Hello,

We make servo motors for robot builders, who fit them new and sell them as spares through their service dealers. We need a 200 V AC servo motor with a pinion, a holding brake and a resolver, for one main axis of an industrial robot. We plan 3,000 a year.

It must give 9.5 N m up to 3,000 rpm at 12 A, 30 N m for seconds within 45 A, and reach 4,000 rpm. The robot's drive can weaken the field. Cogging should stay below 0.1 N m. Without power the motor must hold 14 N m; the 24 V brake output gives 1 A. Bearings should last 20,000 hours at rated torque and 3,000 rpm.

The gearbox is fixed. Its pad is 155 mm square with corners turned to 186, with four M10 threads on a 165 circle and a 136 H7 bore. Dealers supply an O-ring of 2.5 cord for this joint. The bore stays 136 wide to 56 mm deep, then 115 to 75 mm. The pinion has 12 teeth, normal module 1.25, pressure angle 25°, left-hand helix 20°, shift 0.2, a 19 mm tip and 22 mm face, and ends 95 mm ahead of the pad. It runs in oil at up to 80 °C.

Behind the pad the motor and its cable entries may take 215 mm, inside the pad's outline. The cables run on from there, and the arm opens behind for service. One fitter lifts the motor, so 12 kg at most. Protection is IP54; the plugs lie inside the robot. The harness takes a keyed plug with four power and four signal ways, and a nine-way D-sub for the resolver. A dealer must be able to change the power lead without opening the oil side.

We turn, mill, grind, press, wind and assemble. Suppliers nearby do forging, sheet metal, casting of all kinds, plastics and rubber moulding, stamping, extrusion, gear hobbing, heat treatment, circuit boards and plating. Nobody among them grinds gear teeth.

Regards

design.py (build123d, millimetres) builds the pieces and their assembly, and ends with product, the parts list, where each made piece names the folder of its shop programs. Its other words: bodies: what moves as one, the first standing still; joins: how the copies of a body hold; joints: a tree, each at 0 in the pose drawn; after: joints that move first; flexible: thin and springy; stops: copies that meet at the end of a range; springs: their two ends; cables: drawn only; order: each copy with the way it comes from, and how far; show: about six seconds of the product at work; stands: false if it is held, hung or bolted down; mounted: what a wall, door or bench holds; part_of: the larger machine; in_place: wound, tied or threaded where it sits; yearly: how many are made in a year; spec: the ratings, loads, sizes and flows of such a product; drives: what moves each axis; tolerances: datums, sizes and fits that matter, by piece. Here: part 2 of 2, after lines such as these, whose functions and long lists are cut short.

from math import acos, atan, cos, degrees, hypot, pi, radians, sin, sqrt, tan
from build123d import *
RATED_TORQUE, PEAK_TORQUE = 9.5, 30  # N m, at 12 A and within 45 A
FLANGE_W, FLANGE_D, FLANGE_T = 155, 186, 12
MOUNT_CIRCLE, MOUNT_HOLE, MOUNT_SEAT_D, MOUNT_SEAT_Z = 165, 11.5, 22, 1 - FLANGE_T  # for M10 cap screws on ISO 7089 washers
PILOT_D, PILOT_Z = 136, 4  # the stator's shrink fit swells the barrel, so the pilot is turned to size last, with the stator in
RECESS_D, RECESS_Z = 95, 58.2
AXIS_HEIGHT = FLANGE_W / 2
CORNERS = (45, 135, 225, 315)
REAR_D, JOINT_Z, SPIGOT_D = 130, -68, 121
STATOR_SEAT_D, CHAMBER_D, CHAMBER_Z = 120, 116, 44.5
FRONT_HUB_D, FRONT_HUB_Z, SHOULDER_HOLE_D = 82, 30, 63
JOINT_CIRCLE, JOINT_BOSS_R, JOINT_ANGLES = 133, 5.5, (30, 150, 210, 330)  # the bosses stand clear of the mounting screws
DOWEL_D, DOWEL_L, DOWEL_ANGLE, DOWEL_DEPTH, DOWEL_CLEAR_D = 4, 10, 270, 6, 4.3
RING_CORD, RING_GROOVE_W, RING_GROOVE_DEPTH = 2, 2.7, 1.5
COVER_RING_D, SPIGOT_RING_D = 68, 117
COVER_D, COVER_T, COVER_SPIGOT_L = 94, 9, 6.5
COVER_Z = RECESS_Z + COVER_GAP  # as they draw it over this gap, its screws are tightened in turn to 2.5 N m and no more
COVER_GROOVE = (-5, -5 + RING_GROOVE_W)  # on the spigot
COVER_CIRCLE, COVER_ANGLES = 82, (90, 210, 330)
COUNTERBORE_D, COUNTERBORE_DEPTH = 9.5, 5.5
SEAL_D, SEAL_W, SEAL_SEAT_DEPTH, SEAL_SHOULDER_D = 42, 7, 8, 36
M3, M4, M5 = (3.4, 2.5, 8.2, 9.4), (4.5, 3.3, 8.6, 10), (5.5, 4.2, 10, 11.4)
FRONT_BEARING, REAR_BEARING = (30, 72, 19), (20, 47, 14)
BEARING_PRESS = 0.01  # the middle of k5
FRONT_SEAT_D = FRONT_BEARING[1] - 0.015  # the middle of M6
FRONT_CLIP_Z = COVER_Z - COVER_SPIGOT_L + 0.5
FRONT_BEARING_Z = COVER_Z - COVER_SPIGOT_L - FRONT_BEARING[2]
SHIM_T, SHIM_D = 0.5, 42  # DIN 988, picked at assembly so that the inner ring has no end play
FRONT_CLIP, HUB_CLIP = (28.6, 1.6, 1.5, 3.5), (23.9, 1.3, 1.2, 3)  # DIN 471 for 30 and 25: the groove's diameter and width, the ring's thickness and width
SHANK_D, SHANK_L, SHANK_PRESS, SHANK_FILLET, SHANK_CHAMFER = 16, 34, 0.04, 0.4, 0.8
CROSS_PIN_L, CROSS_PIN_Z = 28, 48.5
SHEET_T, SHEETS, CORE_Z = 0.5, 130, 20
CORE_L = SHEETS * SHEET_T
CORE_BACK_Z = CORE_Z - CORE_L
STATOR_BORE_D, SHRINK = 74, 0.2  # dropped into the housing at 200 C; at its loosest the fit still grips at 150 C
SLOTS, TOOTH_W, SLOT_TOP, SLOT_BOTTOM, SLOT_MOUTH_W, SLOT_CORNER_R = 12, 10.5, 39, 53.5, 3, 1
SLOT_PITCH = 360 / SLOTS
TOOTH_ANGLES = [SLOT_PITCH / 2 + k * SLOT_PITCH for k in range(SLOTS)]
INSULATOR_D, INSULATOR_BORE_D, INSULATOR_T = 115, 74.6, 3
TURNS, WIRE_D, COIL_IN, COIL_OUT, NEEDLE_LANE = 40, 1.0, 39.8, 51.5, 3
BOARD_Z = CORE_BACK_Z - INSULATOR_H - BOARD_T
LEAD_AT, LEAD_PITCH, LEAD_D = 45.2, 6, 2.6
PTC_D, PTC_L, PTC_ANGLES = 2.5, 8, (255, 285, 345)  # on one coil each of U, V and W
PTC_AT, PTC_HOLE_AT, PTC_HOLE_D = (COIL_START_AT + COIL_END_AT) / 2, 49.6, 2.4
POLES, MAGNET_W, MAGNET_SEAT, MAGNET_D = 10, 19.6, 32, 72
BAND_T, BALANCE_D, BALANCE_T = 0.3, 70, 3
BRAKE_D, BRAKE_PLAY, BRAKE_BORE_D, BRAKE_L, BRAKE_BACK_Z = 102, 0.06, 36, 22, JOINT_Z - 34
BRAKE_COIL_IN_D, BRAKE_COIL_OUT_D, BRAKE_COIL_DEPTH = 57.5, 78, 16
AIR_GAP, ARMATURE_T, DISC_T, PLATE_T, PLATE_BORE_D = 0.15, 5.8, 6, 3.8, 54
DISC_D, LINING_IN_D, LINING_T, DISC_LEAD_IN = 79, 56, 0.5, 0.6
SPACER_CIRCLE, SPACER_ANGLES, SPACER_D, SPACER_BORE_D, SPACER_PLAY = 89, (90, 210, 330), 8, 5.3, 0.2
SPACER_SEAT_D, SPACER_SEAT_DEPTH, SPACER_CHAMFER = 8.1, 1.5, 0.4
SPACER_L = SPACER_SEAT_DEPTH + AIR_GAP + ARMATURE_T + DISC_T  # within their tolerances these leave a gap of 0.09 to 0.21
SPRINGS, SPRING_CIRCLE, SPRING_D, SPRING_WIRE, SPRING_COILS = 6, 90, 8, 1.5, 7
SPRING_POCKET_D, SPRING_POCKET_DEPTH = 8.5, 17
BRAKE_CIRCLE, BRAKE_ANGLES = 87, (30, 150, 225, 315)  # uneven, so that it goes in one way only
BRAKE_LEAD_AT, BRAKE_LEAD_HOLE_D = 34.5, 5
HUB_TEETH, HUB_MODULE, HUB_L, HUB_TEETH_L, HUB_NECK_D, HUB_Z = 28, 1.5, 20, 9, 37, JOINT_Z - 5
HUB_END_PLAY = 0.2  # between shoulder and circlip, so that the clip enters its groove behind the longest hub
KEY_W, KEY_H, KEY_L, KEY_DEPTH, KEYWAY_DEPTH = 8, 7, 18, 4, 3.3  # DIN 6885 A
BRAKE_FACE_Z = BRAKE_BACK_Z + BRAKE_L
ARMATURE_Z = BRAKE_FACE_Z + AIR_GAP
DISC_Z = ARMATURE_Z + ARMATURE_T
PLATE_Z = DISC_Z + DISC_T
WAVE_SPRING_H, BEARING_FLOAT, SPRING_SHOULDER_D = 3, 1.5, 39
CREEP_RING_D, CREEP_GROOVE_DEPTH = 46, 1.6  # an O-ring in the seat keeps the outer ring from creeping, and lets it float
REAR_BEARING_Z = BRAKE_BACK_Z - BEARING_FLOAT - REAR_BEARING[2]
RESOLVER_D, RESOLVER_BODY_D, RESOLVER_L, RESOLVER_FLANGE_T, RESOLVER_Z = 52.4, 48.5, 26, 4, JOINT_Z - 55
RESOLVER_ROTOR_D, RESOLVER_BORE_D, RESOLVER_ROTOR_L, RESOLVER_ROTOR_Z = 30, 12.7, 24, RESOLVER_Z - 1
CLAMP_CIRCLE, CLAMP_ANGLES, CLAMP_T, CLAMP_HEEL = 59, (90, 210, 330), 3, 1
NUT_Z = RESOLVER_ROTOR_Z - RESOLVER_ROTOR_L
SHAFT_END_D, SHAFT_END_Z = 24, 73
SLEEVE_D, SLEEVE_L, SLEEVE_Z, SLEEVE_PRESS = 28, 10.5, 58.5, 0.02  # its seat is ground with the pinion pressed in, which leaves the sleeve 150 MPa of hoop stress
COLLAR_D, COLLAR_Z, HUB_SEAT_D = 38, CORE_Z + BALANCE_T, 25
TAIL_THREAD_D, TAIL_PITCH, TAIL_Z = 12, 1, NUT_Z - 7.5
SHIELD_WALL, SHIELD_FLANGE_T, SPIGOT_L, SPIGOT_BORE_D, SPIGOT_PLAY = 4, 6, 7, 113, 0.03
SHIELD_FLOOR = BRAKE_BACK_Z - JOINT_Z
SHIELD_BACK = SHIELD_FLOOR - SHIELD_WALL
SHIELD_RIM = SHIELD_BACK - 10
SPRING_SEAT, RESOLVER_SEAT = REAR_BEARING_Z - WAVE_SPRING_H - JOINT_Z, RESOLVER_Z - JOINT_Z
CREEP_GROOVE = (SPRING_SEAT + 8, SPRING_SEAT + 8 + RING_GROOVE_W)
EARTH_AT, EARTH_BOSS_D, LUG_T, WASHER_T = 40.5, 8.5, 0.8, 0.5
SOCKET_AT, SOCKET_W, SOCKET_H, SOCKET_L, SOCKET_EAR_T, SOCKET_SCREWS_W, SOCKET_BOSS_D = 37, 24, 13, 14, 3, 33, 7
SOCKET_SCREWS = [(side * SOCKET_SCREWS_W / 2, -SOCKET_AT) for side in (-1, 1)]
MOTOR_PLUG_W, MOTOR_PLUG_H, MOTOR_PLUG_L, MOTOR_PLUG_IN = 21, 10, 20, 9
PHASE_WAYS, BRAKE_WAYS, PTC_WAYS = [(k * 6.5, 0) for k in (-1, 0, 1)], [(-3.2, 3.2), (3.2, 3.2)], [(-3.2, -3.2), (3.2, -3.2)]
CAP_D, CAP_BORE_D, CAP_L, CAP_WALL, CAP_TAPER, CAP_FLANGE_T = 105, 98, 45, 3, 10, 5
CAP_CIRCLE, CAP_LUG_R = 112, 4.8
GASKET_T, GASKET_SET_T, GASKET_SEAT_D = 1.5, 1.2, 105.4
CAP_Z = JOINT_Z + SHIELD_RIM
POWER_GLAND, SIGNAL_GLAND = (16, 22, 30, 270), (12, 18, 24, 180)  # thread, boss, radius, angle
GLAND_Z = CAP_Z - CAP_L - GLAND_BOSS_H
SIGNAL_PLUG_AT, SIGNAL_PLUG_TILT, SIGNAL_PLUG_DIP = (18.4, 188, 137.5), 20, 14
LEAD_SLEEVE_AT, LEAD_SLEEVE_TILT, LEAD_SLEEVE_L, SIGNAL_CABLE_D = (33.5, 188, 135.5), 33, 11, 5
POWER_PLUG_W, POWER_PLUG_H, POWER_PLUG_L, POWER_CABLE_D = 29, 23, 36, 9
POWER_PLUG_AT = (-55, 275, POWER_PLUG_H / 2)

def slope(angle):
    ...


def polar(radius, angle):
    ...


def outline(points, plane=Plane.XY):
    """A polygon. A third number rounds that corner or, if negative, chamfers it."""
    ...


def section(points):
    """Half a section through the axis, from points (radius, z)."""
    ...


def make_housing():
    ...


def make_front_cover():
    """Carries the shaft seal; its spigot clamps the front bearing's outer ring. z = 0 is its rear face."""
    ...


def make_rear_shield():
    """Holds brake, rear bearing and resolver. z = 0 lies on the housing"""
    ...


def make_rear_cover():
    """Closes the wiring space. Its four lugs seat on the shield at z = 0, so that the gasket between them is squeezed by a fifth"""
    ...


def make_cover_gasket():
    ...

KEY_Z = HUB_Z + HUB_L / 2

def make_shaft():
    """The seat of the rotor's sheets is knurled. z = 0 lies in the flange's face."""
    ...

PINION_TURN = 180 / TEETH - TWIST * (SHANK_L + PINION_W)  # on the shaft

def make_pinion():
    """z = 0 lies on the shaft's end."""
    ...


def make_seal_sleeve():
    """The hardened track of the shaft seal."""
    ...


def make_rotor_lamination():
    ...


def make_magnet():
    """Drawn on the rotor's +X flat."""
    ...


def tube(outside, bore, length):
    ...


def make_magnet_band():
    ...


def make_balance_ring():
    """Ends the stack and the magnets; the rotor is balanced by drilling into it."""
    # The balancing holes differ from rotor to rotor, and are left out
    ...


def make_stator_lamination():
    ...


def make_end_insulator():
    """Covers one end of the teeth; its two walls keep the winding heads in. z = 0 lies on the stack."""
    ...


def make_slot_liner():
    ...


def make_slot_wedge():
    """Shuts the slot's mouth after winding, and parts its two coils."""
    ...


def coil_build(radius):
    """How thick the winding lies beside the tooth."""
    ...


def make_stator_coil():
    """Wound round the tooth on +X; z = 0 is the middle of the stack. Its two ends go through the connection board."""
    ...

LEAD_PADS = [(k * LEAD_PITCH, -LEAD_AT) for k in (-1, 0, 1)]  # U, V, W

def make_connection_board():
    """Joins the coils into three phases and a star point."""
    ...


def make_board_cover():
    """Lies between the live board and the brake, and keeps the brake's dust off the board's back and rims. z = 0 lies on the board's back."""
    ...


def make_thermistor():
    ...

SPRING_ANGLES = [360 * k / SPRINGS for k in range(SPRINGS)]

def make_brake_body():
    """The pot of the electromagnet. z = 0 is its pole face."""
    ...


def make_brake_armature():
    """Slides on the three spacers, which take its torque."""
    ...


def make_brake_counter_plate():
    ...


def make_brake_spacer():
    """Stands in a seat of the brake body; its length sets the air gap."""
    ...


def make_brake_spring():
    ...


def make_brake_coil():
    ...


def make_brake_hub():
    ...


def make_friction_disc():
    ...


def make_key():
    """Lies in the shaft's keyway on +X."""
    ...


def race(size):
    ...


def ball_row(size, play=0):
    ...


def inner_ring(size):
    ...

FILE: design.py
def outer_ring(size):
    """With the balls and both shields."""
    bore, outside, width = size
    shield_r, ring_r = bore / 2 + race(size) + 0.05, outside / 2 - race(size)
    with BuildPart() as ring:
        revolve(section([(shield_r, 0.3), (ring_r, 0.3), (ring_r, 0), (outside / 2, 0, -0.6), (outside / 2, width, -0.6), (ring_r, width), (ring_r, width - 0.3), (shield_r, width - 0.3)]), Axis.Z)
        add(ball_row(size))
    return ring.part


def make_front_bearing_inner_ring():
    return inner_ring(FRONT_BEARING)


def make_front_bearing_outer_ring():
    return outer_ring(FRONT_BEARING)


def make_rear_bearing_inner_ring():
    return inner_ring(REAR_BEARING)


def make_rear_bearing_outer_ring():
    return outer_ring(REAR_BEARING)


def make_shim():
    return tube(SHIM_D, FRONT_BEARING[0] + 0.1, SHIM_T)


def circlip(size):
    groove, _, thickness, width = size
    with BuildPart() as clip:
        with BuildSketch():
            with Locations((0, -width / 4)):
                Circle(groove / 2 + width * 3 / 4)
            with Locations((0, groove / 2 + 1.5)):
                RectangleRounded(10, 5.4, 1.5)
            Circle(groove / 2, mode=Mode.SUBTRACT)
            Rectangle(1.5, groove, align=(Align.CENTER, Align.MIN), mode=Mode.SUBTRACT)
            with Locations((-2.8, groove / 2 + 2), (2.8, groove / 2 + 2)):
                Circle(1, mode=Mode.SUBTRACT)
        extrude(amount=thickness)
    return clip.part


def make_front_circlip():
    return circlip(FRONT_CLIP)


def make_hub_circlip():
    return circlip(HUB_CLIP)


def make_wave_spring():
    """A split ring with three waves, drawn 0.1 into each of its seats."""
    thickness, rise = 0.5, (WAVE_SPRING_H + 0.2 - 0.5) / 2
    with BuildPart() as spring:
        for angle in range(5, 360, 10):
            with BuildSketch(Plane.XZ.rotated((0, 0, angle))):
                with Locations((REAR_BEARING[1] / 2 - 2, WAVE_SPRING_H / 2 + rise * sin(radians(3 * angle)))):
                    Rectangle(3.4, thickness)
        loft()
    return spring.part


def make_shaft_seal():
    """DIN 3760 A, with its open side toward the gearbox's oil."""
    outside, lip = SEAL_D / 2 + 0.1, SLEEVE_D / 2 - 0.15
    with BuildPart() as seal:
        revolve(section([(lip + 1, 0), (outside, 0, -0.7), (outside, SEAL_W, -0.3), (outside - 1.7, SEAL_W, 0.4), (outside - 2, 1.8, 0.6), (lip + 2.4, 1.8, 0.6), (lip + 2.2, 3.6),
                         (lip + 3.3, 4.4, 0.8), (lip + 3.2, SEAL_W - 0.7, 0.6), (lip + 0.8, SEAL_W - 0.7), (lip, SEAL_W - 1.7), (lip + 1, 2.5)]), Axis.Z)
    return seal.part


def o_ring(bore):
    with BuildPart() as ring:
        Torus((bore + RING_CORD) / 2, RING_CORD / 2)
    return ring.part


def make_cover_o_ring():
    return o_ring(COVER_RING_D)


def make_bearing_o_ring():
    return o_ring(CREEP_RING_D)


def make_shield_o_ring():
    return o_ring(SPIGOT_RING_D)


def make_resolver_stator():
    """z = 0 is its flange's seat."""
    bore_r, flange_r = RESOLVER_ROTOR_D / 2 + 0.4, RESOLVER_D / 2 - 0.01
    with BuildPart() as stator:
        revolve(section([(bore_r + 3, 0), (flange_r, 0, -0.4), (flange_r, -RESOLVER_FLANGE_T), (RESOLVER_BODY_D / 2, -RESOLVER_FLANGE_T), (RESOLVER_BODY_D / 2, -RESOLVER_L, -0.5),
                         (bore_r, -RESOLVER_L, -0.5), (bore_r, -3)]), Axis.Z)
    return stator.part


def make_resolver_rotor():
    with BuildPart() as rotor:
        revolve(section([(RESOLVER_BORE_D / 2, 0, -0.4), (RESOLVER_ROTOR_D / 2, 0, -2), (RESOLVER_ROTOR_D / 2, -RESOLVER_ROTOR_L, -2), (RESOLVER_BORE_D / 2, -RESOLVER_ROTOR_L, -0.4)]), Axis.Z)
    return rotor.part


def make_resolver_clamp():
    """Its toe lies on the resolver's flange at z = 0; it rocks on its round heel, so the screw always draws the toe tight."""
    with BuildPart() as clamp:
        extrude(section([(-4.8, 0), (4.8, 0), (4.8, -CLAMP_T, -0.5), (-4.8, -CLAMP_T, -0.5)]), amount=3.5, both=True)
        with Locations((4.8 - CLAMP_HEEL, 0)):
            Cylinder(CLAMP_HEEL, 7, rotation=(90, 0, 0))
        Hole(M3[0] / 2)
    return clamp.part


def screw(diameter, length, head, socket, socket_depth):
    """head: its section, from the bearing face up."""
    with BuildPart() as piece:
        revolve(section([(0, -length), (diameter / 2, -length, -0.12 * diameter), (diameter / 2, 0), *head, (0, head[-1][1])]), Axis.Z)
        with BuildSketch(Plane.XY.offset(head[-1][1])):
            RegularPolygon(socket / 2, 6, major_radius=False)
        extrude(amount=-socket_depth, mode=Mode.SUBTRACT)
    return piece.part


def cap_screw(diameter, length):
    head, socket = {3: (5.5, 2.5), 4: (7, 3), 5: (8.5, 4)}[diameter]
    return screw(diameter, length, [(head / 2, 0), (head / 2, 0.9 * diameter), (0.45 * head, diameter)], socket, 0.55 * diameter)


def make_front_cover_screw():
    return cap_screw(5, 12)


def make_shield_screw():
    return cap_screw(5, 16)


def make_brake_screw():
    return cap_screw(5, 12)


def make_rear_cover_screw():
    return cap_screw(4, 12)


def make_earth_screw():
    return cap_screw(4, 8)


def make_clamp_screw():
    return cap_screw(3, 10)


def make_socket_screw():
    return cap_screw(3, 10)


def make_counter_plate_screw():
    return screw(5, 25, [(4.75, 0), (4.75, 0.4), (3.8, 1.9, 4), (1.9, 2.75)], 3, 1.6)


def make_resolver_nut():
    with BuildPart() as nut:
        with BuildSketch():
            RegularPolygon(9, 6, major_radius=False)
        extrude(amount=6)
        revolve(section([(TAIL_THREAD_D / 2, 0), (9, 0), (10.5, 1.2), (10.5, 4.8), (9, 6), (TAIL_THREAD_D / 2, 6)]), Axis.Z, mode=Mode.INTERSECT)
    return nut.part


def dowel_pin(length):
    with BuildPart() as pin:
        revolve(section([(0, 0), (DOWEL_D / 2, 0, -0.4), (DOWEL_D / 2, length, -0.4), (0, length)]), Axis.Z)
    return pin.part


def make_dowel():
    return dowel_pin(DOWEL_L)


def make_cross_pin():
    return dowel_pin(CROSS_PIN_L)


def make_earth_washer():
    """A curved spring washer, as the screw presses it flat."""
    return tube(9, 4.3, WASHER_T)


def make_earth_lug():
    """A ring terminal; its barrel points to -Y."""
    with BuildPart() as lug:
        with BuildSketch():
            Circle(4)
            Rectangle(3.6, 8, align=(Align.CENTER, Align.MAX))
            Circle(2.15, mode=Mode.SUBTRACT)
        extrude(amount=-LUG_T)
        with BuildSketch(Plane.XZ.offset(6)):
            with Locations((0, -2.1)):
                Circle(2.1)
        extrude(amount=6)
    return lug.part


def gland(thread, flats, height, bore):
    with BuildPart() as piece:
        revolve(section([(bore / 2, -8), (thread / 2, -8), (thread / 2, 5.5), (0.56 * flats, 5.5), (0.56 * flats, height - 5.5, 4),
                         (0.4 * flats, height), (bore / 2, height)]), Axis.Z)
        with BuildSketch():
            RegularPolygon(flats / 2, 6, major_radius=False)
            Circle(bore / 2, mode=Mode.SUBTRACT)
        extrude(amount=3.5)
    return piece.part


def make_power_gland():
    return gland(POWER_GLAND[0], 19, 25, POWER_CABLE_D)


def make_signal_gland():
    return gland(SIGNAL_GLAND[0], 15, 22, SIGNAL_CABLE_D)


def d_shape(length, width):
    """The D-sub's keyed outline."""
    lean = width / 2 * slope(10)
    return outline([(-length / 2 + lean, -width / 2, 2.4), (length / 2 - lean, -width / 2, 2.4), (length / 2 + lean, width / 2, 2.4), (-length / 2 - lean, width / 2, 2.4)])


def make_signal_plug_shell():
    """D-sub, nine ways; it mates toward +Z."""
    with BuildPart() as shell:
        with BuildSketch():
            RectangleRounded(30.8, 12.5, 1)
            with Locations((-12.5, 0), (12.5, 0)):
                Circle(1.55, mode=Mode.SUBTRACT)
        extrude(amount=0.4, both=True)
        extrude(d_shape(17.5, 9.2), amount=6, dir=(0, 0, 1))
        extrude(d_shape(19, 10.7), amount=4, dir=(0, 0, -1))
        extrude(d_shape(16.7, 8.4), amount=6, both=True, mode=Mode.SUBTRACT)
    return shell.part


def make_signal_plug_insert():
    with BuildPart() as insert:
        extrude(d_shape(16.7, 8.4), amount=4, dir=(0, 0, -1))
        with BuildSketch(Plane.XY.offset(-4)):
            RectangleRounded(19, 10.7, 0.8)
        extrude(amount=-4)
        with Locations(*[(2.77 * k, 1.42) for k in range(-2, 3)], *[(2.77 * (k + 0.5), -1.42) for k in range(-2, 2)]):
            Cylinder(0.5, 5, align=(Align.CENTER, Align.CENTER, Align.MIN))
    return insert.part


def make_lead_sleeve():
    return tube(SIGNAL_CABLE_D + 1, SIGNAL_CABLE_D, LEAD_SLEEVE_L)


def keyed_outline(play=0):
    """The motor plug's section; two cut corners let it in one way only."""
    x, y = MOTOR_PLUG_W / 2 + play, MOTOR_PLUG_H / 2 + play
    return outline([(-x, -y, -2), (x, -y, -2), (x, y, 0.5), (-x, y, 0.5)])


def contact_ways():
    """The mouths that the crimped contacts are clicked into."""
    with BuildSketch() as ways:
        with Locations(*PHASE_WAYS):
            Circle(1.8)
        with Locations(*BRAKE_WAYS, *PTC_WAYS):
            Circle(0.9)
    return ways.sketch


def make_motor_socket():
    """Ends the leads of stator, thermistors and brake. z = 0 lies on the rear shield's bosses."""
    with BuildPart() as socket:
        with BuildSketch():
            RectangleRounded(SOCKET_W, SOCKET_H, 1.5)
        extrude(amount=-SOCKET_L)
        with BuildSketch():
            SlotCenterToCenter(SOCKET_SCREWS_W, SOCKET_BOSS_D)
            with GridLocations(SOCKET_SCREWS_W, 0, 2, 1):
                Circle(M3[0] / 2, mode=Mode.SUBTRACT)
        extrude(amount=-SOCKET_EAR_T)
        extrude(Plane.XY.offset(-SOCKET_L) * keyed_outline(0.1), amount=MOTOR_PLUG_IN, dir=(0, 0, 1), mode=Mode.SUBTRACT)
        extrude(contact_ways(), amount=2, dir=(0, 0, -1), mode=Mode.SUBTRACT)
    return socket.part


def make_motor_plug():
    """Ends the power cable inside the motor. z = 0 lies on the socket's floor."""
    # The latch inside the pair is left out
    with BuildPart() as plug:
        extrude(keyed_outline(), amount=MOTOR_PLUG_L, dir=(0, 0, -1))
        chamfer(plug.edges().group_by(Axis.Z)[-1], 0.3)
        extrude(Plane.XY.offset(-MOTOR_PLUG_L) * contact_ways(), amount=2, dir=(0, 0, 1), mode=Mode.SUBTRACT)
    return plug.part


def make_power_plug():
    """Four power ways at a pitch of 10 and four signal ways beside them, which key it; two latches hold it. The lead enters at z = 0."""
    with BuildPart() as plug:
        with BuildSketch():
            RectangleRounded(POWER_PLUG_W, POWER_PLUG_H, 1)
        extrude(amount=POWER_PLUG_L / 2)
        with BuildSketch(Plane.XY.offset(POWER_PLUG_L / 2)):
            with Locations((-3, 0)), GridLocations(10, 10, 2, 2):
                Circle(4.4)
                Circle(3.2, mode=Mode.SUBTRACT)
            with Locations((10.5, 0)), GridLocations(0, 5, 1, 4):
                Circle(2)
                Circle(1.2, mode=Mode.SUBTRACT)
        extrude(amount=POWER_PLUG_L / 2)
        for side in (-1, 1):
            edge = POWER_PLUG_W / 2
            extrude(section([(side * x, z) for x, z in ((edge, 10), (edge + 3, 10), (edge + 3, 24), (edge + 4.2, 24), (edge + 2.6, 28), (edge + 1.6, 28), (edge + 1.6, 13), (edge, 13))]), amount=3, both=True)
    return plug.part


# ---------------------------------------------------------------- places

MOTOR = Location((0, 0, AXIS_HEIGHT), (90, 0, 0))
FORWARD, BACKWARD, LEFT = [0, -1, 0], [0, 1, 0], [-1, 0, 0]
OVER = Rot(0, 180, 0)


def at(z, angle=0, radius=0):
    return MOTOR * Rot(0, 0, angle) * Pos(radius, 0, z)


def point(x, y, z):
    """A point of the motor in the product's frame."""
    return [x, -z, AXIS_HEIGHT + y]


def way(x, y, z):
    return list(Vector(x, -z, y).normalized())


SIGNAL_PLUG = Pos(SIGNAL_PLUG_AT) * Rot(-SIGNAL_PLUG_DIP, 0, 0) * Rot(0, -90 - SIGNAL_PLUG_TILT, 0) * Rot(0, 0, 90)
SLEEVE_WAY = Vector(sin(radians(LEAD_SLEEVE_TILT)), 0, cos(radians(LEAD_SLEEVE_TILT)))
PTC_Z = CORE_BACK_Z - INSULATOR_T - coil_build(PTC_AT) - PTC_D / 2 / cos(radians(SLOT_PITCH / 2))  # the beads lie on the winding heads
MOTOR_PLUG_Z = CAP_Z - SOCKET_L + MOTOR_PLUG_IN

if __name__ == "__main__":
    stator_sheet, rotor_sheet, insulator, liner, coil = make_stator_lamination(), make_rotor_lamination(), make_end_insulator(), make_slot_liner(), make_stator_coil()
    magnet, balance_ring, spacer, spring, wedge, clamp = make_magnet(), make_balance_ring(), make_brake_spacer(), make_brake_spring(), make_slot_wedge(), make_resolver_clamp()
    assembly = Compound(children=[
        at(0) * make_housing(),  # Housing-1
        at(COVER_Z) * make_front_cover(),  # Front cover-1
        *[at(COVER_Z + COVER_T - COUNTERBORE_DEPTH, angle, COVER_CIRCLE / 2) * make_front_cover_screw() for angle in COVER_ANGLES],  # Front cover screw, thread lock
        at(COVER_Z + sum(COVER_GROOVE) / 2) * make_cover_o_ring(),  # Cover O-ring-1
        at(COVER_Z + COVER_T - SEAL_SEAT_DEPTH) * make_shaft_seal(),  # Shaft seal-1
        at(FRONT_BEARING_Z) * make_front_bearing_outer_ring(),  # Front bearing outer ring-1
        at(FRONT_BEARING_Z) * make_front_bearing_inner_ring(),  # Front bearing inner ring-1
        at(0) * make_shaft(),  # Shaft-1
        at(SHAFT_END_Z, PINION_TURN) * make_pinion(),  # Pinion-1
        at(CROSS_PIN_Z, 0, -CROSS_PIN_L / 2) * Rot(0, 90, 0) * make_cross_pin(),  # Cross pin-1
        at(SLEEVE_Z) * make_seal_sleeve(),  # Seal sleeve-1
        at(FRONT_CLIP_Z) * make_front_circlip(),  # Front circlip-1
        at(HUB_Z - HUB_CLIP[2]) * make_hub_circlip(),  # Hub circlip-1
        at(FRONT_CLIP_Z - SHIM_T) * make_shim(),  # Shim-1
        *[at(CORE_Z - (k + 1) * SHEET_T) * rotor_sheet for k in range(SHEETS)],  # Rotor lamination
        *[at(z) * balance_ring for z in (CORE_Z, CORE_BACK_Z - BALANCE_T)],  # Balance ring
        *[at(CORE_BACK_Z, 360 * k / POLES) * magnet for k in range(POLES)],  # Magnet
        at(CORE_BACK_Z) * make_magnet_band(),  # Magnet band-1
        *[at(CORE_Z - (k + 1) * SHEET_T) * stator_sheet for k in range(SHEETS)],  # Stator lamination
        *[place * insulator for place in (at(CORE_Z), at(CORE_BACK_Z) * OVER)],  # End insulator
        *[at(CORE_BACK_Z - INSULATOR_T, k * SLOT_PITCH) * liner for k in range(SLOTS)],  # Slot liner
        *[at(CORE_Z - CORE_L / 2, angle) * coil for angle in TOOTH_ANGLES],  # Stator coil
        *[at(CORE_BACK_Z - INSULATOR_T, k * SLOT_PITCH) * wedge for k in range(SLOTS)],  # Slot wedge
        *[at(PTC_Z, angle, PTC_AT) * Rot(90, 0, 0) * make_thermistor() for angle in PTC_ANGLES],  # Thermistor
        at(BOARD_Z) * make_connection_board(),  # Connection board-1
        at(BOARD_Z) * make_board_cover(),  # Board cover-1
        at(KEY_Z) * make_key(),  # Key-1
        at(HUB_Z) * make_brake_hub(),  # Brake hub-1
        at(DISC_Z) * make_friction_disc(),  # Friction disc-1
        at(BRAKE_FACE_Z) * make_brake_body(),  # Brake body-1
        at(BRAKE_FACE_Z - BRAKE_COIL_DEPTH) * make_brake_coil(),  # Brake coil-1
        *[at(BRAKE_FACE_Z - SPRING_POCKET_DEPTH, angle, SPRING_CIRCLE / 2) * spring for angle in SPRING_ANGLES],  # Brake spring
        *[at(BRAKE_FACE_Z - SPACER_SEAT_DEPTH, angle, SPACER_CIRCLE / 2) * spacer for angle in SPACER_ANGLES],  # Brake spacer
        at(ARMATURE_Z) * make_brake_armature(),  # Brake armature-1
        at(PLATE_Z) * make_brake_counter_plate(),  # Brake counter plate-1
        *[at(PLATE_Z + PLATE_T, angle, SPACER_CIRCLE / 2) * make_counter_plate_screw() for angle in SPACER_ANGLES],  # Counter plate screw, thread lock
        *[at(JOINT_Z + SHIELD_BACK, angle, BRAKE_CIRCLE / 2) * OVER * make_brake_screw() for angle in BRAKE_ANGLES],  # Brake screw, thread lock
        at(JOINT_Z) * make_rear_shield(),  # Rear shield-1
        at(JOINT_Z + SPIGOT_L / 2) * make_shield_o_ring(),  # Shield O-ring-1
        at(JOINT_Z + DOWEL_DEPTH - DOWEL_L, DOWEL_ANGLE, JOINT_CIRCLE / 2) * make_dowel(),  # Dowel-1
        *[at(JOINT_Z - SHIELD_FLANGE_T, angle, JOINT_CIRCLE / 2) * OVER * make_shield_screw() for angle in JOINT_ANGLES],  # Shield screw, thread lock
        at(JOINT_Z + SPRING_SEAT) * make_wave_spring(),  # Wave spring-1
        at(JOINT_Z + sum(CREEP_GROOVE) / 2) * make_bearing_o_ring(),  # Bearing O-ring-1
        at(REAR_BEARING_Z) * make_rear_bearing_outer_ring(),  # Rear bearing outer ring-1
        at(REAR_BEARING_Z) * make_rear_bearing_inner_ring(),  # Rear bearing inner ring-1
        at(RESOLVER_Z) * make_resolver_stator(),  # Resolver stator-1
        at(RESOLVER_ROTOR_Z) * make_resolver_rotor(),  # Resolver rotor-1
        at(NUT_Z) * OVER * make_resolver_nut(),  # Resolver nut, thread lock-1
        *[at(RESOLVER_Z - RESOLVER_FLANGE_T, angle, CLAMP_CIRCLE / 2) * clamp for angle in CLAMP_ANGLES],  # Resolver clamp
        *[at(RESOLVER_Z - RESOLVER_FLANGE_T - CLAMP_T, angle, CLAMP_CIRCLE / 2) * OVER * make_clamp_screw() for angle in CLAMP_ANGLES],  # Clamp screw, thread lock
        at(JOINT_Z + SHIELD_RIM, 0, EARTH_AT) * make_earth_lug(),  # Earth lug-1
        at(JOINT_Z + SHIELD_RIM - LUG_T, 0, EARTH_AT) * OVER * make_earth_washer(),  # Earth washer-1
        at(JOINT_Z + SHIELD_RIM - LUG_T - WASHER_T, 0, EARTH_AT) * OVER * make_earth_screw(),  # Earth screw-1
        at(CAP_Z) * Pos(0, -SOCKET_AT) * make_motor_socket(),  # Motor socket-1
        *[at(CAP_Z - SOCKET_EAR_T) * Pos(x, y) * OVER * make_socket_screw() for x, y in SOCKET_SCREWS],  # Socket screw, thread lock
        at(MOTOR_PLUG_Z) * Pos(0, -SOCKET_AT) * make_motor_plug(),  # Motor plug-1
        at(CAP_Z - GASKET_SET_T) * make_cover_gasket(),  # Cover gasket-1
        at(CAP_Z) * make_rear_cover(),  # Rear cover-1
        *[at(CAP_Z - CAP_FLANGE_T, angle, CAP_CIRCLE / 2) * OVER * make_rear_cover_screw() for angle in CORNERS],  # Rear cover screw, thread lock
        at(GLAND_Z, POWER_GLAND[3], POWER_GLAND[2]) * OVER * make_power_gland(),  # Power gland-1
        at(GLAND_Z, SIGNAL_GLAND[3], SIGNAL_GLAND[2]) * OVER * make_signal_gland(),  # Signal gland-1
        Location(Plane(LEAD_SLEEVE_AT, z_dir=-SLEEVE_WAY)) * make_lead_sleeve(),  # Lead sleeve-1
        SIGNAL_PLUG * make_signal_plug_shell(),  # Signal plug shell-1
        SIGNAL_PLUG * make_signal_plug_insert(),  # Signal plug insert-1
        Location(Plane(POWER_PLUG_AT, x_dir=FORWARD, z_dir=LEFT)) * make_power_plug(),  # Power plug-1
    ])


def copies(name, count):
    return [f"{name}-{k + 1}" for k in range(count)]


def made(name, material, finish, **more):
    return {name: {"folder": name.lower().replace(" ", "_"), "material": material, "finish": finish, **more}}


def outward(angle):
    return way(*polar(1, angle), 0)


def put(names, direction, travel):
    return {"put": names if isinstance(names, list) else [names], "from": direction, "travel": travel}


def fit(diameter, z, size, **more):
    """A round seat about the axis, for its drawing."""
    return {"at": [diameter / 2, 0, z], "size": size, "ra": 0.8, **more}


def level(radius, z, within):
    """A face square to the axis, for its drawing."""
    return {"at": [radius, 0, z], "place": within}


def lead(diameter, finish, *stations):
    """stations: (point, direction) in the motor's coordinates."""
    return {"d": diameter, "finish": finish, "through": [["frame", point(*p), way(*d)] for p, d in stations]}


STATOR_SHEETS, ROTOR_SHEETS = copies("Stator lamination", SHEETS), copies("Rotor lamination", SHEETS)
COILS, LINERS, WEDGES, MAGNETS = copies("Stator coil", SLOTS), copies("Slot liner", SLOTS), copies("Slot wedge", SLOTS), copies("Magnet", POLES)
THERMISTORS = copies("Thermistor", len(PTC_ANGLES))

AFT, WINDOW_Z, INLET_Z = (0, 0, -1), JOINT_Z + SHIELD_BACK, CAP_Z - CAP_L + CAP_WALL
PHASE_FINISHES = "red plastic", "white plastic", "black plastic"
POWER_XY, SIGNAL_XY = polar(*POWER_GLAND[2:]), polar(*SIGNAL_GLAND[2:])


def inlet(dx, dy):
    """Where a core enters the power cable's jacket, in the gland."""
    return (POWER_XY[0] + dx, POWER_XY[1] + dy, INLET_Z), AFT


def socket_way(xy):
    return (xy[0], xy[1] - SOCKET_AT, CAP_Z), AFT


def plug_way(xy):
    return (xy[0], xy[1] - SOCKET_AT, MOTOR_PLUG_Z - MOTOR_PLUG_L), AFT


def round_heads(angle, turn, radius=PTC_AT, z=PTC_Z):
    """A station of a thermistor's lead, which runs round over the winding heads; turn is 1 or -1."""
    return (*polar(radius, angle), z), (*polar(turn, angle + 90), 0)


PTC_END = degrees(PTC_L / 2 / PTC_AT)
PTC_WAY_OUT = [[((0.45 * side, -PTC_HOLE_AT, BOARD_Z + 1), AFT), ((0.45 * side, -PTC_HOLE_AT, PLATE_Z), AFT), ((0.8 * side, -47, BRAKE_BACK_Z + 4), AFT), socket_way(xy)] for side, xy in zip((-1, 1), PTC_WAYS)]

def resolver_pair(k, finish):
    """From the resolver's back into the signal cable's jacket, in the gland."""
    start, (dx, dy) = polar(22, SIGNAL_GLAND[3] + 5 * (k - 1)), polar(1, SIGNAL_GLAND[3] + 120 * (k - 1))
    return lead(1.2, finish, ((*start, RESOLVER_Z - RESOLVER_L), AFT), ((SIGNAL_XY[0] + dx, SIGNAL_XY[1] + dy, INLET_Z), AFT))


def signal_wire(k, finish):
    """From the sleeve's mouth over to its pin."""
    row, column = (-1, 1)[k % 2], k // 2 - 1
    across = Vector(SLEEVE_WAY.Z, 0, -SLEEVE_WAY.X)
    start = Vector(LEAD_SLEEVE_AT) + across * 0.8 * row + Vector(0, 1.2 * column, 0)
    end = (SIGNAL_PLUG * Pos(2.77 * (column + (row > 0) / 2), -1.42 * row, -8)).position
    into = (SIGNAL_PLUG * Pos(0, 0, 1)).position - SIGNAL_PLUG.position
    return {"d": 0.9, "finish": finish, "through": [["frame", list(start), list(SLEEVE_WAY)], ["frame", list(end), list(into)]]}


product = {
    "name": "Robot servo motor with pinion",
    "yearly": 3000,
    "part_of": "industrial robot",
    "stands": False,
    "mounted": ["Housing-1"],
    "pieces": {
        **made("Housing", "aluminium A356", "aluminium"),
        **made("Front cover", "aluminium A380", "aluminium"),
        **made("Rear shield", "aluminium A380", "aluminium"),
        **made("Rear cover", "aluminium A380", "aluminium"),
        **made("Cover gasket", "rubber NBR", "black rubber"),
        **made("Shaft", "alloy steel 42CrMo4", "steel"),
        **made("Pinion", "case-hardening steel 16MnCr5", "steel"),
        **made("Seal sleeve", "bearing steel 100Cr6", "steel"),
        **made("Rotor lamination", "electrical steel M400-50A", "steel"),
        **made("Balance ring", "aluminium 6061-T6", "aluminium"),
        **made("Stator lamination", "electrical steel M400-50A", "steel"),
        **made("End insulator", "PPS-GF40", "black plastic"),
        **made("Slot liner", "PET", "white plastic", flexible=True),
        **made("Slot wedge", "PPS-GF40", "#c9b37a plastic"),
        **made("Connection board", "FR4", "green plastic"),
        **made("Board cover", "PPS-GF40", "black plastic"),
        **made("Brake body", "mild steel S235", "zinc steel"),
        **made("Brake armature", "steel C45", "steel"),
        **made("Brake counter plate", "steel C45", "steel"),
        **made("Brake spacer", "steel C45", "steel"),
        **made("Brake spring", "spring steel", "steel"),
        **made("Brake hub", "steel C45", "blackened steel"),
        "Magnet": {"bought": "NdFeB N42UH rotor magnet 65 x 19.6 x 4, width ground to +-0.05", "finish": "nickel", "material": "neodymium", "grams": 34},
        "Magnet band": {"bought": "resin-impregnated glass-fibre banding tape 0.3", "finish": "#c9b37a plastic", "material": "glass fibre", "grams": 8},
        "Stator coil": {"bought": f"enamelled copper winding wire {WIRE_D}, class 180, {TURNS} turns", "finish": "copper", "material": "copper", "grams": 51},
        "Thermistor": {"bought": "bead of a triple PTC thermistor 140 C, DIN 44082", "finish": "blue plastic", "material": "ceramic", "grams": 0.1},
        "Brake coil": {"bought": "potted brake coil 24 V 21 W, for a brake of 16 N m", "finish": "copper", "material": "copper", "grams": 190},
        "Friction disc": {"bought": "splined friction disc 79 x 6, ground to +-0.02, for a holding brake of 16 N m", "finish": "dark grey plastic", "material": "friction composite", "grams": 45},
        "Key": {"bought": "parallel key DIN 6885 A 8x7x18", "finish": "steel", "material": "steel C45"},
        "Front bearing inner ring": {"bought": "deep groove ball bearing 6306-2Z C3, 30x72x19", "finish": "steel", "material": "bearing steel 100Cr6", "grams": 105},
        "Front bearing outer ring": {"bought": "deep groove ball bearing 6306-2Z C3, 30x72x19", "finish": "steel", "material": "bearing steel 100Cr6", "grams": 250},
        "Rear bearing inner ring": {"bought": "BEARING 6204"},  # 2Z C3, greased for life
        "Rear bearing outer ring": {"bought": "BEARING 6204"},
        "Front circlip": {"bought": "circlip DIN 471 30x1.5", "finish": "blackened steel", "material": "spring steel", "flexible": True},
        "Hub circlip": {"bought": "circlip DIN 471 25x1.2", "finish": "blackened steel", "material": "spring steel", "flexible": True},
        "Shim": {"bought": "shim ring DIN 988 30x42x0.5", "finish": "steel", "material": "steel"},
        "Wave spring": {"bought": "wave spring for a bearing of 47, 130 N at 3 mm", "finish": "blackened steel", "material": "spring steel", "flexible": True},
        "Shaft seal": {"bought": "radial shaft seal DIN 3760 A 28x42x7 FKM", "finish": "black rubber", "material": "rubber FKM", "grams": 9},
        "Cover O-ring": {"bought": f"ORING {COVER_RING_D}x{RING_CORD}", "material": "rubber NBR"},
        "Bearing O-ring": {"bought": f"ORING {CREEP_RING_D}x{RING_CORD}", "material": "rubber NBR"},
        "Shield O-ring": {"bought": f"ORING {SPIGOT_RING_D}x{RING_CORD}", "material": "rubber NBR"},
        "Resolver stator": {"bought": "brushless resolver size 21, 7 V 10 kHz, ratio 0.5", "finish": "stainless steel", "material": "steel", "grams": 200},
        "Resolver rotor": {"bought": "brushless resolver size 21, 7 V 10 kHz, ratio 0.5", "finish": "steel", "material": "steel", "grams": 90},
        "Resolver clamp": {"bought": "synchro clamp for M3", "finish": "stainless steel", "material": "stainless steel 303"},
        "Resolver nut, thread lock": {"bought": "ISO4035 M12x1"},  # with this fine pitch the thin nut is sold as DIN 439 B
        "Front cover screw, thread lock": {"bought": "ISO4762 M5x12", "finish": "blackened steel"},
        "Shield screw, thread lock": {"bought": "ISO4762 M5x16", "finish": "blackened steel"},
        "Brake screw, thread lock": {"bought": "ISO4762 M5x12", "finish": "blackened steel"},
        "Counter plate screw, thread lock": {"bought": "ISO7380 M5x25", "finish": "blackened steel"},
        "Rear cover screw, thread lock": {"bought": "ISO4762 M4x12", "finish": "blackened steel"},
        "Clamp screw, thread lock": {"bought": "ISO4762 M3x10", "finish": "blackened steel"},
        "Socket screw, thread lock": {"bought": "ISO4762 M3x10", "finish": "blackened steel"},
        "Earth screw": {"bought": "ISO4762 M4x8"},
        "Earth washer": {"bought": "DIN137 M4"},
        "Dowel": {"bought": "ISO2338 4x10"},
        "Cross pin": {"bought": "ISO2338 4x28"},
        "Earth lug": {"bought": "crimp ring terminal M4 for 2.5 mm2", "finish": "tin", "material": "copper"},
        "Power gland": {"bought": "GLAND M16", "finish": "light grey plastic"},
        "Signal gland": {"bought": "GLAND M12", "finish": "light grey plastic"},
        "Lead sleeve": {"bought": "heat-shrink sleeve 6 x 11", "finish": "dark grey rubber", "material": "polyolefin", "grams": 0.2},
        "Signal plug shell": {"bought": "D-sub plug, 9 ways, crimped", "finish": "zinc steel", "material": "steel", "grams": 4},
        "Signal plug insert": {"bought": "D-sub plug, 9 ways, crimped", "finish": "dark grey plastic", "material": "PBT", "grams": 3},
        "Motor socket": {"bought": "keyed, latching connector pair, 3 ways 500 V 50 A and 4 signal ways, crimped", "finish": "black plastic", "material": "PBT", "grams": 8},
        "Motor plug": {"bought": "keyed, latching connector pair, 3 ways 500 V 50 A and 4 signal ways, crimped", "finish": "black plastic", "material": "PBT", "grams": 8},
        "Power plug": {"bought": "keyed power plug, 4 ways 600 V 50 A and 4 signal ways, crimped", "finish": "white plastic", "material": "PBT", "grams": 32},
    },
    "bodies": {
        "frame": ["Housing-1"],
        # The friction disc also floats on its spline, by half the air gap, when the brake opens
        "rotor": ["Shaft-1", "Pinion-1", "Cross pin-1", "Seal sleeve-1", *ROTOR_SHEETS, *MAGNETS, "Magnet band-1", *copies("Balance ring", 2), "Front bearing inner ring-1", "Rear bearing inner ring-1",
                  "Shim-1", "Front circlip-1", "Hub circlip-1", "Key-1", "Brake hub-1", "Friction disc-1", "Resolver rotor-1", "Resolver nut, thread lock-1"],
        "armature": ["Brake armature-1"],
    },
    "joins": [
        *[[a, b, "weld"] for a, b in zip(STATOR_SHEETS, STATOR_SHEETS[1:])],  # laser seams along the six notches
        *[[sheet, "Housing-1", "press"] for sheet in STATOR_SHEETS],  # shrunk in
        ["End insulator-1", STATOR_SHEETS[0], "glue"], ["End insulator-2", STATOR_SHEETS[-1], "glue"],  # impregnating resin
        *[[liner, coil, "glue"] for liner, coil in zip(LINERS, COILS)],
        *[[coil, "End insulator-1", "glue"] for coil in COILS],
        *[[coil, "Connection board-1", "solder"] for coil in COILS],
        *[[wedge, liner, "glue"] for wedge, liner in zip(WEDGES, LINERS)],
        *[[bead, COILS[TOOTH_ANGLES.index(angle)], "glue"] for bead, angle in zip(THERMISTORS, PTC_ANGLES)],
        ["Board cover-1", "Connection board-1", "glue"],
        *[[a, b, "glue"] for a, b in zip(ROTOR_SHEETS, ROTOR_SHEETS[1:])],  # bonding varnish
        *[[sheet, "Shaft-1", "press"] for sheet in ROTOR_SHEETS],
        *[[ring, "Shaft-1", "press"] for ring in copies("Balance ring", 2)],
        *[[magnet, ROTOR_SHEETS[SHEETS // 2], "glue"] for magnet in MAGNETS],  # each is glued along the whole stack
        *[[magnet, "Magnet band-1", "glue"] for magnet in MAGNETS],
        ["Pinion-1", "Shaft-1", "press"], ["Cross pin-1", "Shaft-1", "press"], ["Cross pin-1", "Pinion-1", "press"], ["Seal sleeve-1", "Shaft-1", "press"],
        ["Front bearing inner ring-1", "Shaft-1", "press"], ["Rear bearing inner ring-1", "Shaft-1", "press"], ["Front bearing outer ring-1", "Housing-1", "press"],
        ["Shaft seal-1", "Front cover-1", "press"], ["Brake coil-1", "Brake body-1", "glue"],  # the coil is potted in its pocket
        ["Dowel-1", "Housing-1", "press"], ["Cover gasket-1", "Rear cover-1", "glue"],  # the gasket is stuck into its seat
    ],
    "joints": [
        {"name": "brake", "type": "slide", "on": "frame", "moves": "armature", "at": point(0, 0, ARMATURE_Z), "axis": BACKWARD, "range": [0, AIR_GAP]},
        {"name": "shaft", "type": "hinge", "on": "frame", "moves": "rotor", "at": point(0, 0, 0), "axis": FORWARD, "after": {"brake": AIR_GAP}},
    ],
    "stops": [{"joint": "brake", "at": 0, "between": ["Brake armature-1", "Friction disc-1"]}, {"joint": "brake", "at": AIR_GAP, "between": ["Brake armature-1", "Brake body-1"]}],
    "springs": [{"copy": name, "from": ["frame", point(*polar(SPRING_CIRCLE / 2, angle), BRAKE_FACE_Z - SPRING_POCKET_DEPTH)], "to": ["armature", point(*polar(SPRING_CIRCLE / 2, angle), ARMATURE_Z)]}
                for name, angle in zip(copies("Brake spring", SPRINGS), SPRING_ANGLES)],
    "drives": [{"joint": "shaft", "by": [COILS[0], MAGNETS[0]], "rated": RATED_TORQUE, "peak": PEAK_TORQUE, "speed": 24000, "brake": True}],
    # Supply, all from the robot's controller, which holds the fuses and limits the current:
    #   motor: the inverter, 3 x 200 V, 12 A (45 A peak, for seconds), by U, V and W (2.5 mm2, ETFE) to the connection board; earth to the rear shield
    #   brake: the 24 V brake output, 0.9 A, by two leads to the brake coil; the stop circuit cuts this rail and the inverter
    #   thermistors: the controller's PTC input, 2.5 V, by two leads to three beads in series, one in each phase
    #   These eight cores share the power cable and its plug; inside the rear cover all but the earth pass through the motor plug and its socket
    #   resolver: the measurement board, 7 V at 10 kHz, 50 mA, by three pairs in the shielded signal cable and the D-sub plug
    # Each resolver pair is drawn as one lead, and the power cable's cores only as far as its jacket
    "cables": [
        *[lead(LEAD_D, finish, ((x, y, BOARD_Z), AFT), ((x, y, PLATE_Z), AFT), ((0.56 * x, -44.8, BRAKE_BACK_Z + 10), AFT), ((0.62 * x, -44.4, BRAKE_BACK_Z), (0, 0.27, -1)), socket_way(xy))
          for (x, y), xy, finish in zip(LEAD_PADS, PHASE_WAYS, PHASE_FINISHES)],
        *[lead(LEAD_D, finish, plug_way(xy), inlet(dx, -0.9)) for xy, dx, finish in zip(PHASE_WAYS, (-2.7, 0, 2.7), PHASE_FINISHES)],
        lead(0.8, "blue plastic", round_heads(PTC_ANGLES[0] + PTC_END, 1), *PTC_WAY_OUT[0]),
        lead(0.8, "blue plastic", round_heads(PTC_ANGLES[0] + PTC_END, 1, PTC_AT - 0.8), round_heads(PTC_ANGLES[1] - PTC_END, 1, PTC_AT - 0.8)),
        lead(0.8, "blue plastic", round_heads(PTC_ANGLES[1] + PTC_END, 1), round_heads(315, 1), round_heads(PTC_ANGLES[2] - PTC_END, 1)),
        lead(0.8, "blue plastic", round_heads(PTC_ANGLES[2] - PTC_END, -1, PTC_AT + 0.8), *[round_heads(angle, -1, 50.3, PTC_Z - 1.1) for angle in (322, 303, 285)], *PTC_WAY_OUT[1]),
        *[lead(0.8, "blue plastic", plug_way(xy), inlet(0.6 * side, -3.4)) for side, xy in zip((-1, 1), PTC_WAYS)],
        *[lead(1.5, "yellow plastic", ((0.9 * side, -BRAKE_LEAD_AT, BRAKE_FACE_Z - BRAKE_COIL_DEPTH), AFT), ((0.9 * side, -BRAKE_LEAD_AT, WINDOW_Z), AFT), socket_way(xy)) for side, xy in zip((-1, 1), BRAKE_WAYS)],
        *[lead(1.5, "yellow plastic", plug_way(xy), inlet(0.8 * side - 1.6, 1.8)) for side, xy in zip((-1, 1), BRAKE_WAYS)],
        lead(LEAD_D, "green plastic", ((EARTH_AT, -12, CAP_Z - 2.1), (0, -1, 0)), ((30, -26, CAP_Z - 11), (-0.7, -0.25, -0.65)), ((12, -27, CAP_Z - 27), (-0.7, 0, -0.7)), inlet(1.7, 1.8)),
        {"d": POWER_CABLE_D, "finish": "light grey plastic", "through": [["frame", point(*POWER_XY, INLET_Z), BACKWARD], ["frame", point(*POWER_XY, GLAND_Z - 26), BACKWARD], ["frame", list(POWER_PLUG_AT), LEFT]]},
        *[resolver_pair(k, finish) for k, finish in enumerate(("red plastic", "yellow plastic", "blue plastic"))],
        {"d": SIGNAL_CABLE_D, "finish": "white plastic", "through": [  # its loop lets the rear cover be slid back and laid aside
            ["frame", point(*SIGNAL_XY, INLET_Z), BACKWARD], ["frame", point(*SIGNAL_XY, GLAND_Z - 23), BACKWARD], ["frame", [-28, 232, 74], BACKWARD], ["frame", [-4, 256, 72], [1, 0, 0]],
            ["frame", [20, 232, 72], FORWARD], ["frame", [20, 212, 75], [0, -1, 0.35]], ["frame", [20, 189, 104], [0.1, -0.15, 1]],
            *[["frame", list(Vector(LEAD_SLEEVE_AT) - SLEEVE_WAY * back), list(SLEEVE_WAY)] for back in (LEAD_SLEEVE_L, 0)]]},
        *[signal_wire(k, f"{colour} plastic") for k, colour in enumerate(("yellow", "blue", "white", "red", "black", "red"))],
    ],
    "order": [
        {"group": "stator", "steps": [
            {"put": [STATOR_SHEETS[0]]}, *[put(sheet, BACKWARD, 5) for sheet in STATOR_SHEETS[1:]],
            put("End insulator-1", FORWARD, 10), put("End insulator-2", BACKWARD, 10), put(LINERS, BACKWARD, 80),
            {"put": COILS, "in_place": "wound"}, put(WEDGES, BACKWARD, 90), put(THERMISTORS, BACKWARD, 10), put("Connection board-1", BACKWARD, 10), put("Board cover-1", BACKWARD, 10)]},
        {"group": "rotor stack", "steps": [{"put": [ROTOR_SHEETS[0]]}, *[put(sheet, BACKWARD, 5) for sheet in ROTOR_SHEETS[1:]]]},
        {"group": "brake", "steps": [
            {"put": ["Brake body-1"]}, put("Brake coil-1", FORWARD, 20), put(copies("Brake spring", SPRINGS), FORWARD, 25), put(copies("Brake spacer", 3), FORWARD, 10),
            put("Brake armature-1", FORWARD, 20), put("Friction disc-1", FORWARD, 15), put("Brake counter plate-1", FORWARD, 10), put(copies("Counter plate screw, thread lock", 3), FORWARD, 30)]},
        {"group": "shield", "steps": [{"put": ["Rear shield-1"]}, put("Shield O-ring-1", FORWARD, 10), put("Wave spring-1", FORWARD, 65), put("Bearing O-ring-1", FORWARD, 55)]},
        {"group": "rotor", "steps": [
            {"put": ["Shaft-1"]}, put("Pinion-1", FORWARD, 45), put("Cross pin-1", outward(0), 35), put("Seal sleeve-1", FORWARD, 40),
            put("Balance ring-1", BACKWARD, 185), put("@rotor stack", BACKWARD, 185), put("Balance ring-2", BACKWARD, 120),
            *[put(magnet, outward(360 * k / POLES), 10) for k, magnet in enumerate(MAGNETS)], {"put": ["Magnet band-1"], "in_place": "wound"},
            put("Key-1", outward(0), 10), put("Brake hub-1", BACKWARD, 110), put("Hub circlip-1", BACKWARD, 90),
            # The brake is opened with 24 V, so that its disc floats, and is slid onto the hub in full view; only then is the bearing pressed on
            put("@brake", BACKWARD, 100), put(["Rear bearing inner ring-1", "Rear bearing outer ring-1"], BACKWARD, 60),
            put("@shield", BACKWARD, 100), put(copies("Brake screw, thread lock", 4), BACKWARD, 35)]},
        {"group": "front end", "steps": [{"put": ["Front cover-1"]}, put("Shaft seal-1", FORWARD, 12), put("Cover O-ring-1", BACKWARD, 10)]},
        {"group": "earth screw", "steps": [{"put": ["Earth screw-1"]}, put("Earth washer-1", FORWARD, 10)]},
        {"group": "cap", "steps": [{"put": ["Rear cover-1"]}, put("Cover gasket-1", FORWARD, 10), put(["Power gland-1", "Signal gland-1"], BACKWARD, 12)]},
        {"put": ["Housing-1"]}, put("@stator", BACKWARD, 110),
        # Once cold, the housing goes back on the lathe with its stator, and its flange face, pilot and bearing seat are finished in one chucking
        put("Dowel-1", BACKWARD, 10), put(["Front bearing inner ring-1", "Front bearing outer ring-1"], FORWARD, 40),
        # The rotor goes in on a guide mandrel that runs in the front bearing, against the magnets' pull, until its collar meets the inner ring
        put("@rotor", BACKWARD, 170), put(copies("Shield screw, thread lock", 4), BACKWARD, 70),
        put("Shim-1", FORWARD, 45), put("Front circlip-1", FORWARD, 45), put("@front end", FORWARD, 50), put(copies("Front cover screw, thread lock", 3), FORWARD, 25),
        put("Resolver rotor-1", BACKWARD, 36), put("Resolver nut, thread lock-1", BACKWARD, 12), put("Resolver stator-1", BACKWARD, 36),
        put(copies("Resolver clamp", 3), BACKWARD, 35), put(copies("Clamp screw, thread lock", 3), BACKWARD, 40), put("Earth lug-1", BACKWARD, 45), put("@earth screw", BACKWARD, 50),
        put("Motor socket-1", BACKWARD, 45), put(copies("Socket screw, thread lock", 2), BACKWARD, 45), put("Motor plug-1", BACKWARD, 45),
        # The cover slides up along both cables, so that no slack lies near the shaft; then the glands are tightened
        put("@cap", BACKWARD, 45), put(copies("Rear cover screw, thread lock", 4), BACKWARD, 60),
        put("Lead sleeve-1", list(SLEEVE_WAY), 20), put(["Signal plug shell-1", "Signal plug insert-1"], LEFT, 20), put("Power plug-1", LEFT, 20),
    ],
    "show": [{"move": {"brake": AIR_GAP}, "seconds": 0.4}, {"move": {"shaft": 720}, "seconds": 2.6}, {"move": {"shaft": 0}, "seconds": 2.6}, {"move": {"brake": 0}, "seconds": 0.4}],
    "tolerances": {
        "Housing": {"general": "ISO 2768-mK", "datums": [[FLANGE_W / 2 - 2, 0, 0], [PILOT_D / 2, 0, PILOT_Z / 2]], "features": [
            fit(PILOT_D, PILOT_Z / 2, "h7"), fit(FRONT_SEAT_D, FRONT_BEARING_Z + 3, "JS6", position=0.03), fit(STATOR_SEAT_D, 0, "JS7"), fit(SPIGOT_D, JOINT_Z + 5, "H7"),
            level(SHOULDER_HOLE_D / 2 + 2, FRONT_BEARING_Z, 0.05), level(RECESS_D / 2 - 3, RECESS_Z, 0.05), level(REAR_D / 2 - 2, JOINT_Z, 0.05)]},
        "Rear shield": {"general": "ISO 2768-mK", "datums": [[REAR_D / 2 - 2, 0, 0], [(SPIGOT_D - SPIGOT_PLAY) / 2, 0, 1]], "features": [
            fit(SPIGOT_D - SPIGOT_PLAY, 1, "h7"), fit(REAR_BEARING[1], SPRING_SEAT + 5, "H6", position=0.02), fit(RESOLVER_D, RESOLVER_SEAT - 1.5, "H7"), fit(BRAKE_D, SHIELD_FLOOR + 1.5, "H8"),
            level(BRAKE_CIRCLE / 2, SHIELD_FLOOR, 0.05), level(SPRING_SHOULDER_D / 2 + 2, SPRING_SEAT, 0.05), level(SPRING_SHOULDER_D / 2 + 2, RESOLVER_SEAT, 0.05)]},
        "Front cover": {"general": "ISO 2768-mK", "datums": [[SHOULDER_HOLE_D / 2 + 2, 0, -COVER_SPIGOT_L], [(FRONT_SEAT_D - SPIGOT_PLAY) / 2, 0, -1.2]], "features": [
            fit(FRONT_SEAT_D - SPIGOT_PLAY, -1.2, "h7"), fit(SEAL_D, COVER_T / 2, "H8", position=0.05), level(COVER_D / 2 - 3, 0, 0.05)]},
        "Shaft": {"general": "ISO 2768-fH", "datums": [[COLLAR_D / 2 - 2, 0, FRONT_BEARING_Z], [-(FRONT_BEARING[0] + BEARING_PRESS) / 2, 0, FRONT_BEARING_Z + 5]], "features": [
            fit(FRONT_BEARING[0] + BEARING_PRESS, FRONT_BEARING_Z + 5, "js5"), fit(REAR_BEARING[0] + BEARING_PRESS, REAR_BEARING_Z + 5, "js5"), fit(SHANK_D, SHAFT_END_Z - 10, "JS6"),
            fit(SHAFT_END_D + SLEEVE_PRESS, SLEEVE_Z + 5, "js5"), fit(HUB_SEAT_D - 0.02, HUB_Z - 10, "js6"), fit(RESOLVER_BORE_D - 0.02, RESOLVER_ROTOR_Z - 10, "js6"),
            level(REAR_BEARING[0] / 2 + 1, REAR_BEARING_Z + REAR_BEARING[2], 0.05), level(RESOLVER_BORE_D / 2 + 1.5, RESOLVER_ROTOR_Z, 0.05),
            level(HUB_SEAT_D / 2 + 0.7, HUB_Z + HUB_L + HUB_END_PLAY, 0.05), level(HUB_CLIP[0] / 2 + 0.3, HUB_Z - HUB_CLIP[2], 0.05),
            *[{"at": [HUB_SEAT_D / 2 - 2.5, side * KEY_W / 2, KEY_Z], "place": 0.02} for side in (-1, 1)]]},
        "Pinion": {"general": "ISO 2768-fH", "features": [{"at": [0, 0, -SHANK_L / 2], "d": SHANK_D + SHANK_PRESS, "size": "js5", "ra": 0.8}]},
        "Seal sleeve": {"general": "ISO 2768-fH", "features": [fit(SHAFT_END_D, SLEEVE_L / 2, "JS5"), fit(SLEEVE_D, SLEEVE_L / 2, "h9", ra=0.4)]},
        "Stator lamination": {"features": [fit(STATOR_SEAT_D + SHRINK, SHEET_T / 2, "js6")]},
        "Brake body": {"general": "ISO 2768-mK", "datums": [[BRAKE_BORE_D / 2 + 5, 0, 0], [(BRAKE_D - BRAKE_PLAY) / 2, 0, 2 - BRAKE_L]], "features": [
            fit(BRAKE_D - BRAKE_PLAY, 2 - BRAKE_L, "h8", ra=1.6), level(BRAKE_BORE_D / 2 + 5, -BRAKE_L, 0.05),
            *[{"at": [*polar(SPACER_CIRCLE / 2 + 3.3, angle), -SPACER_SEAT_DEPTH], "place": 0.02} for angle in SPACER_ANGLES]]},
        "Brake spacer": {"general": "ISO 2768-fH", "datums": [[SPACER_D / 2 - 1, 0, 0]], "features": [level(SPACER_D / 2 - 1, SPACER_L, 0.01), fit(SPACER_D, SPACER_L / 2, "h9", ra=1.6)]},
        "Brake armature": {"general": "ISO 2768-mK", "datums": [[DISC_D / 2 - 5, 0, 0]], "features": [level(DISC_D / 2 - 5, ARMATURE_T, 0.01)]},
        "Brake hub": {"general": "ISO 2768-fH", "features": [{**fit(HUB_SEAT_D, HUB_L / 2, "H7"), "at": [-HUB_SEAT_D / 2, 0, HUB_L / 2]}]},
        "together": [["Shaft", "Pinion"]],
    },
    "spec": {"grams": 10000, "volts": 200, "watts": 4000, "rpm": 4000, "ip": 54, "mates": [["Housing-1", f"PCD {MOUNT_CIRCLE}"]], "loads": [{"joint": "shaft", "newton_metres": PEAK_TORQUE}]},
}
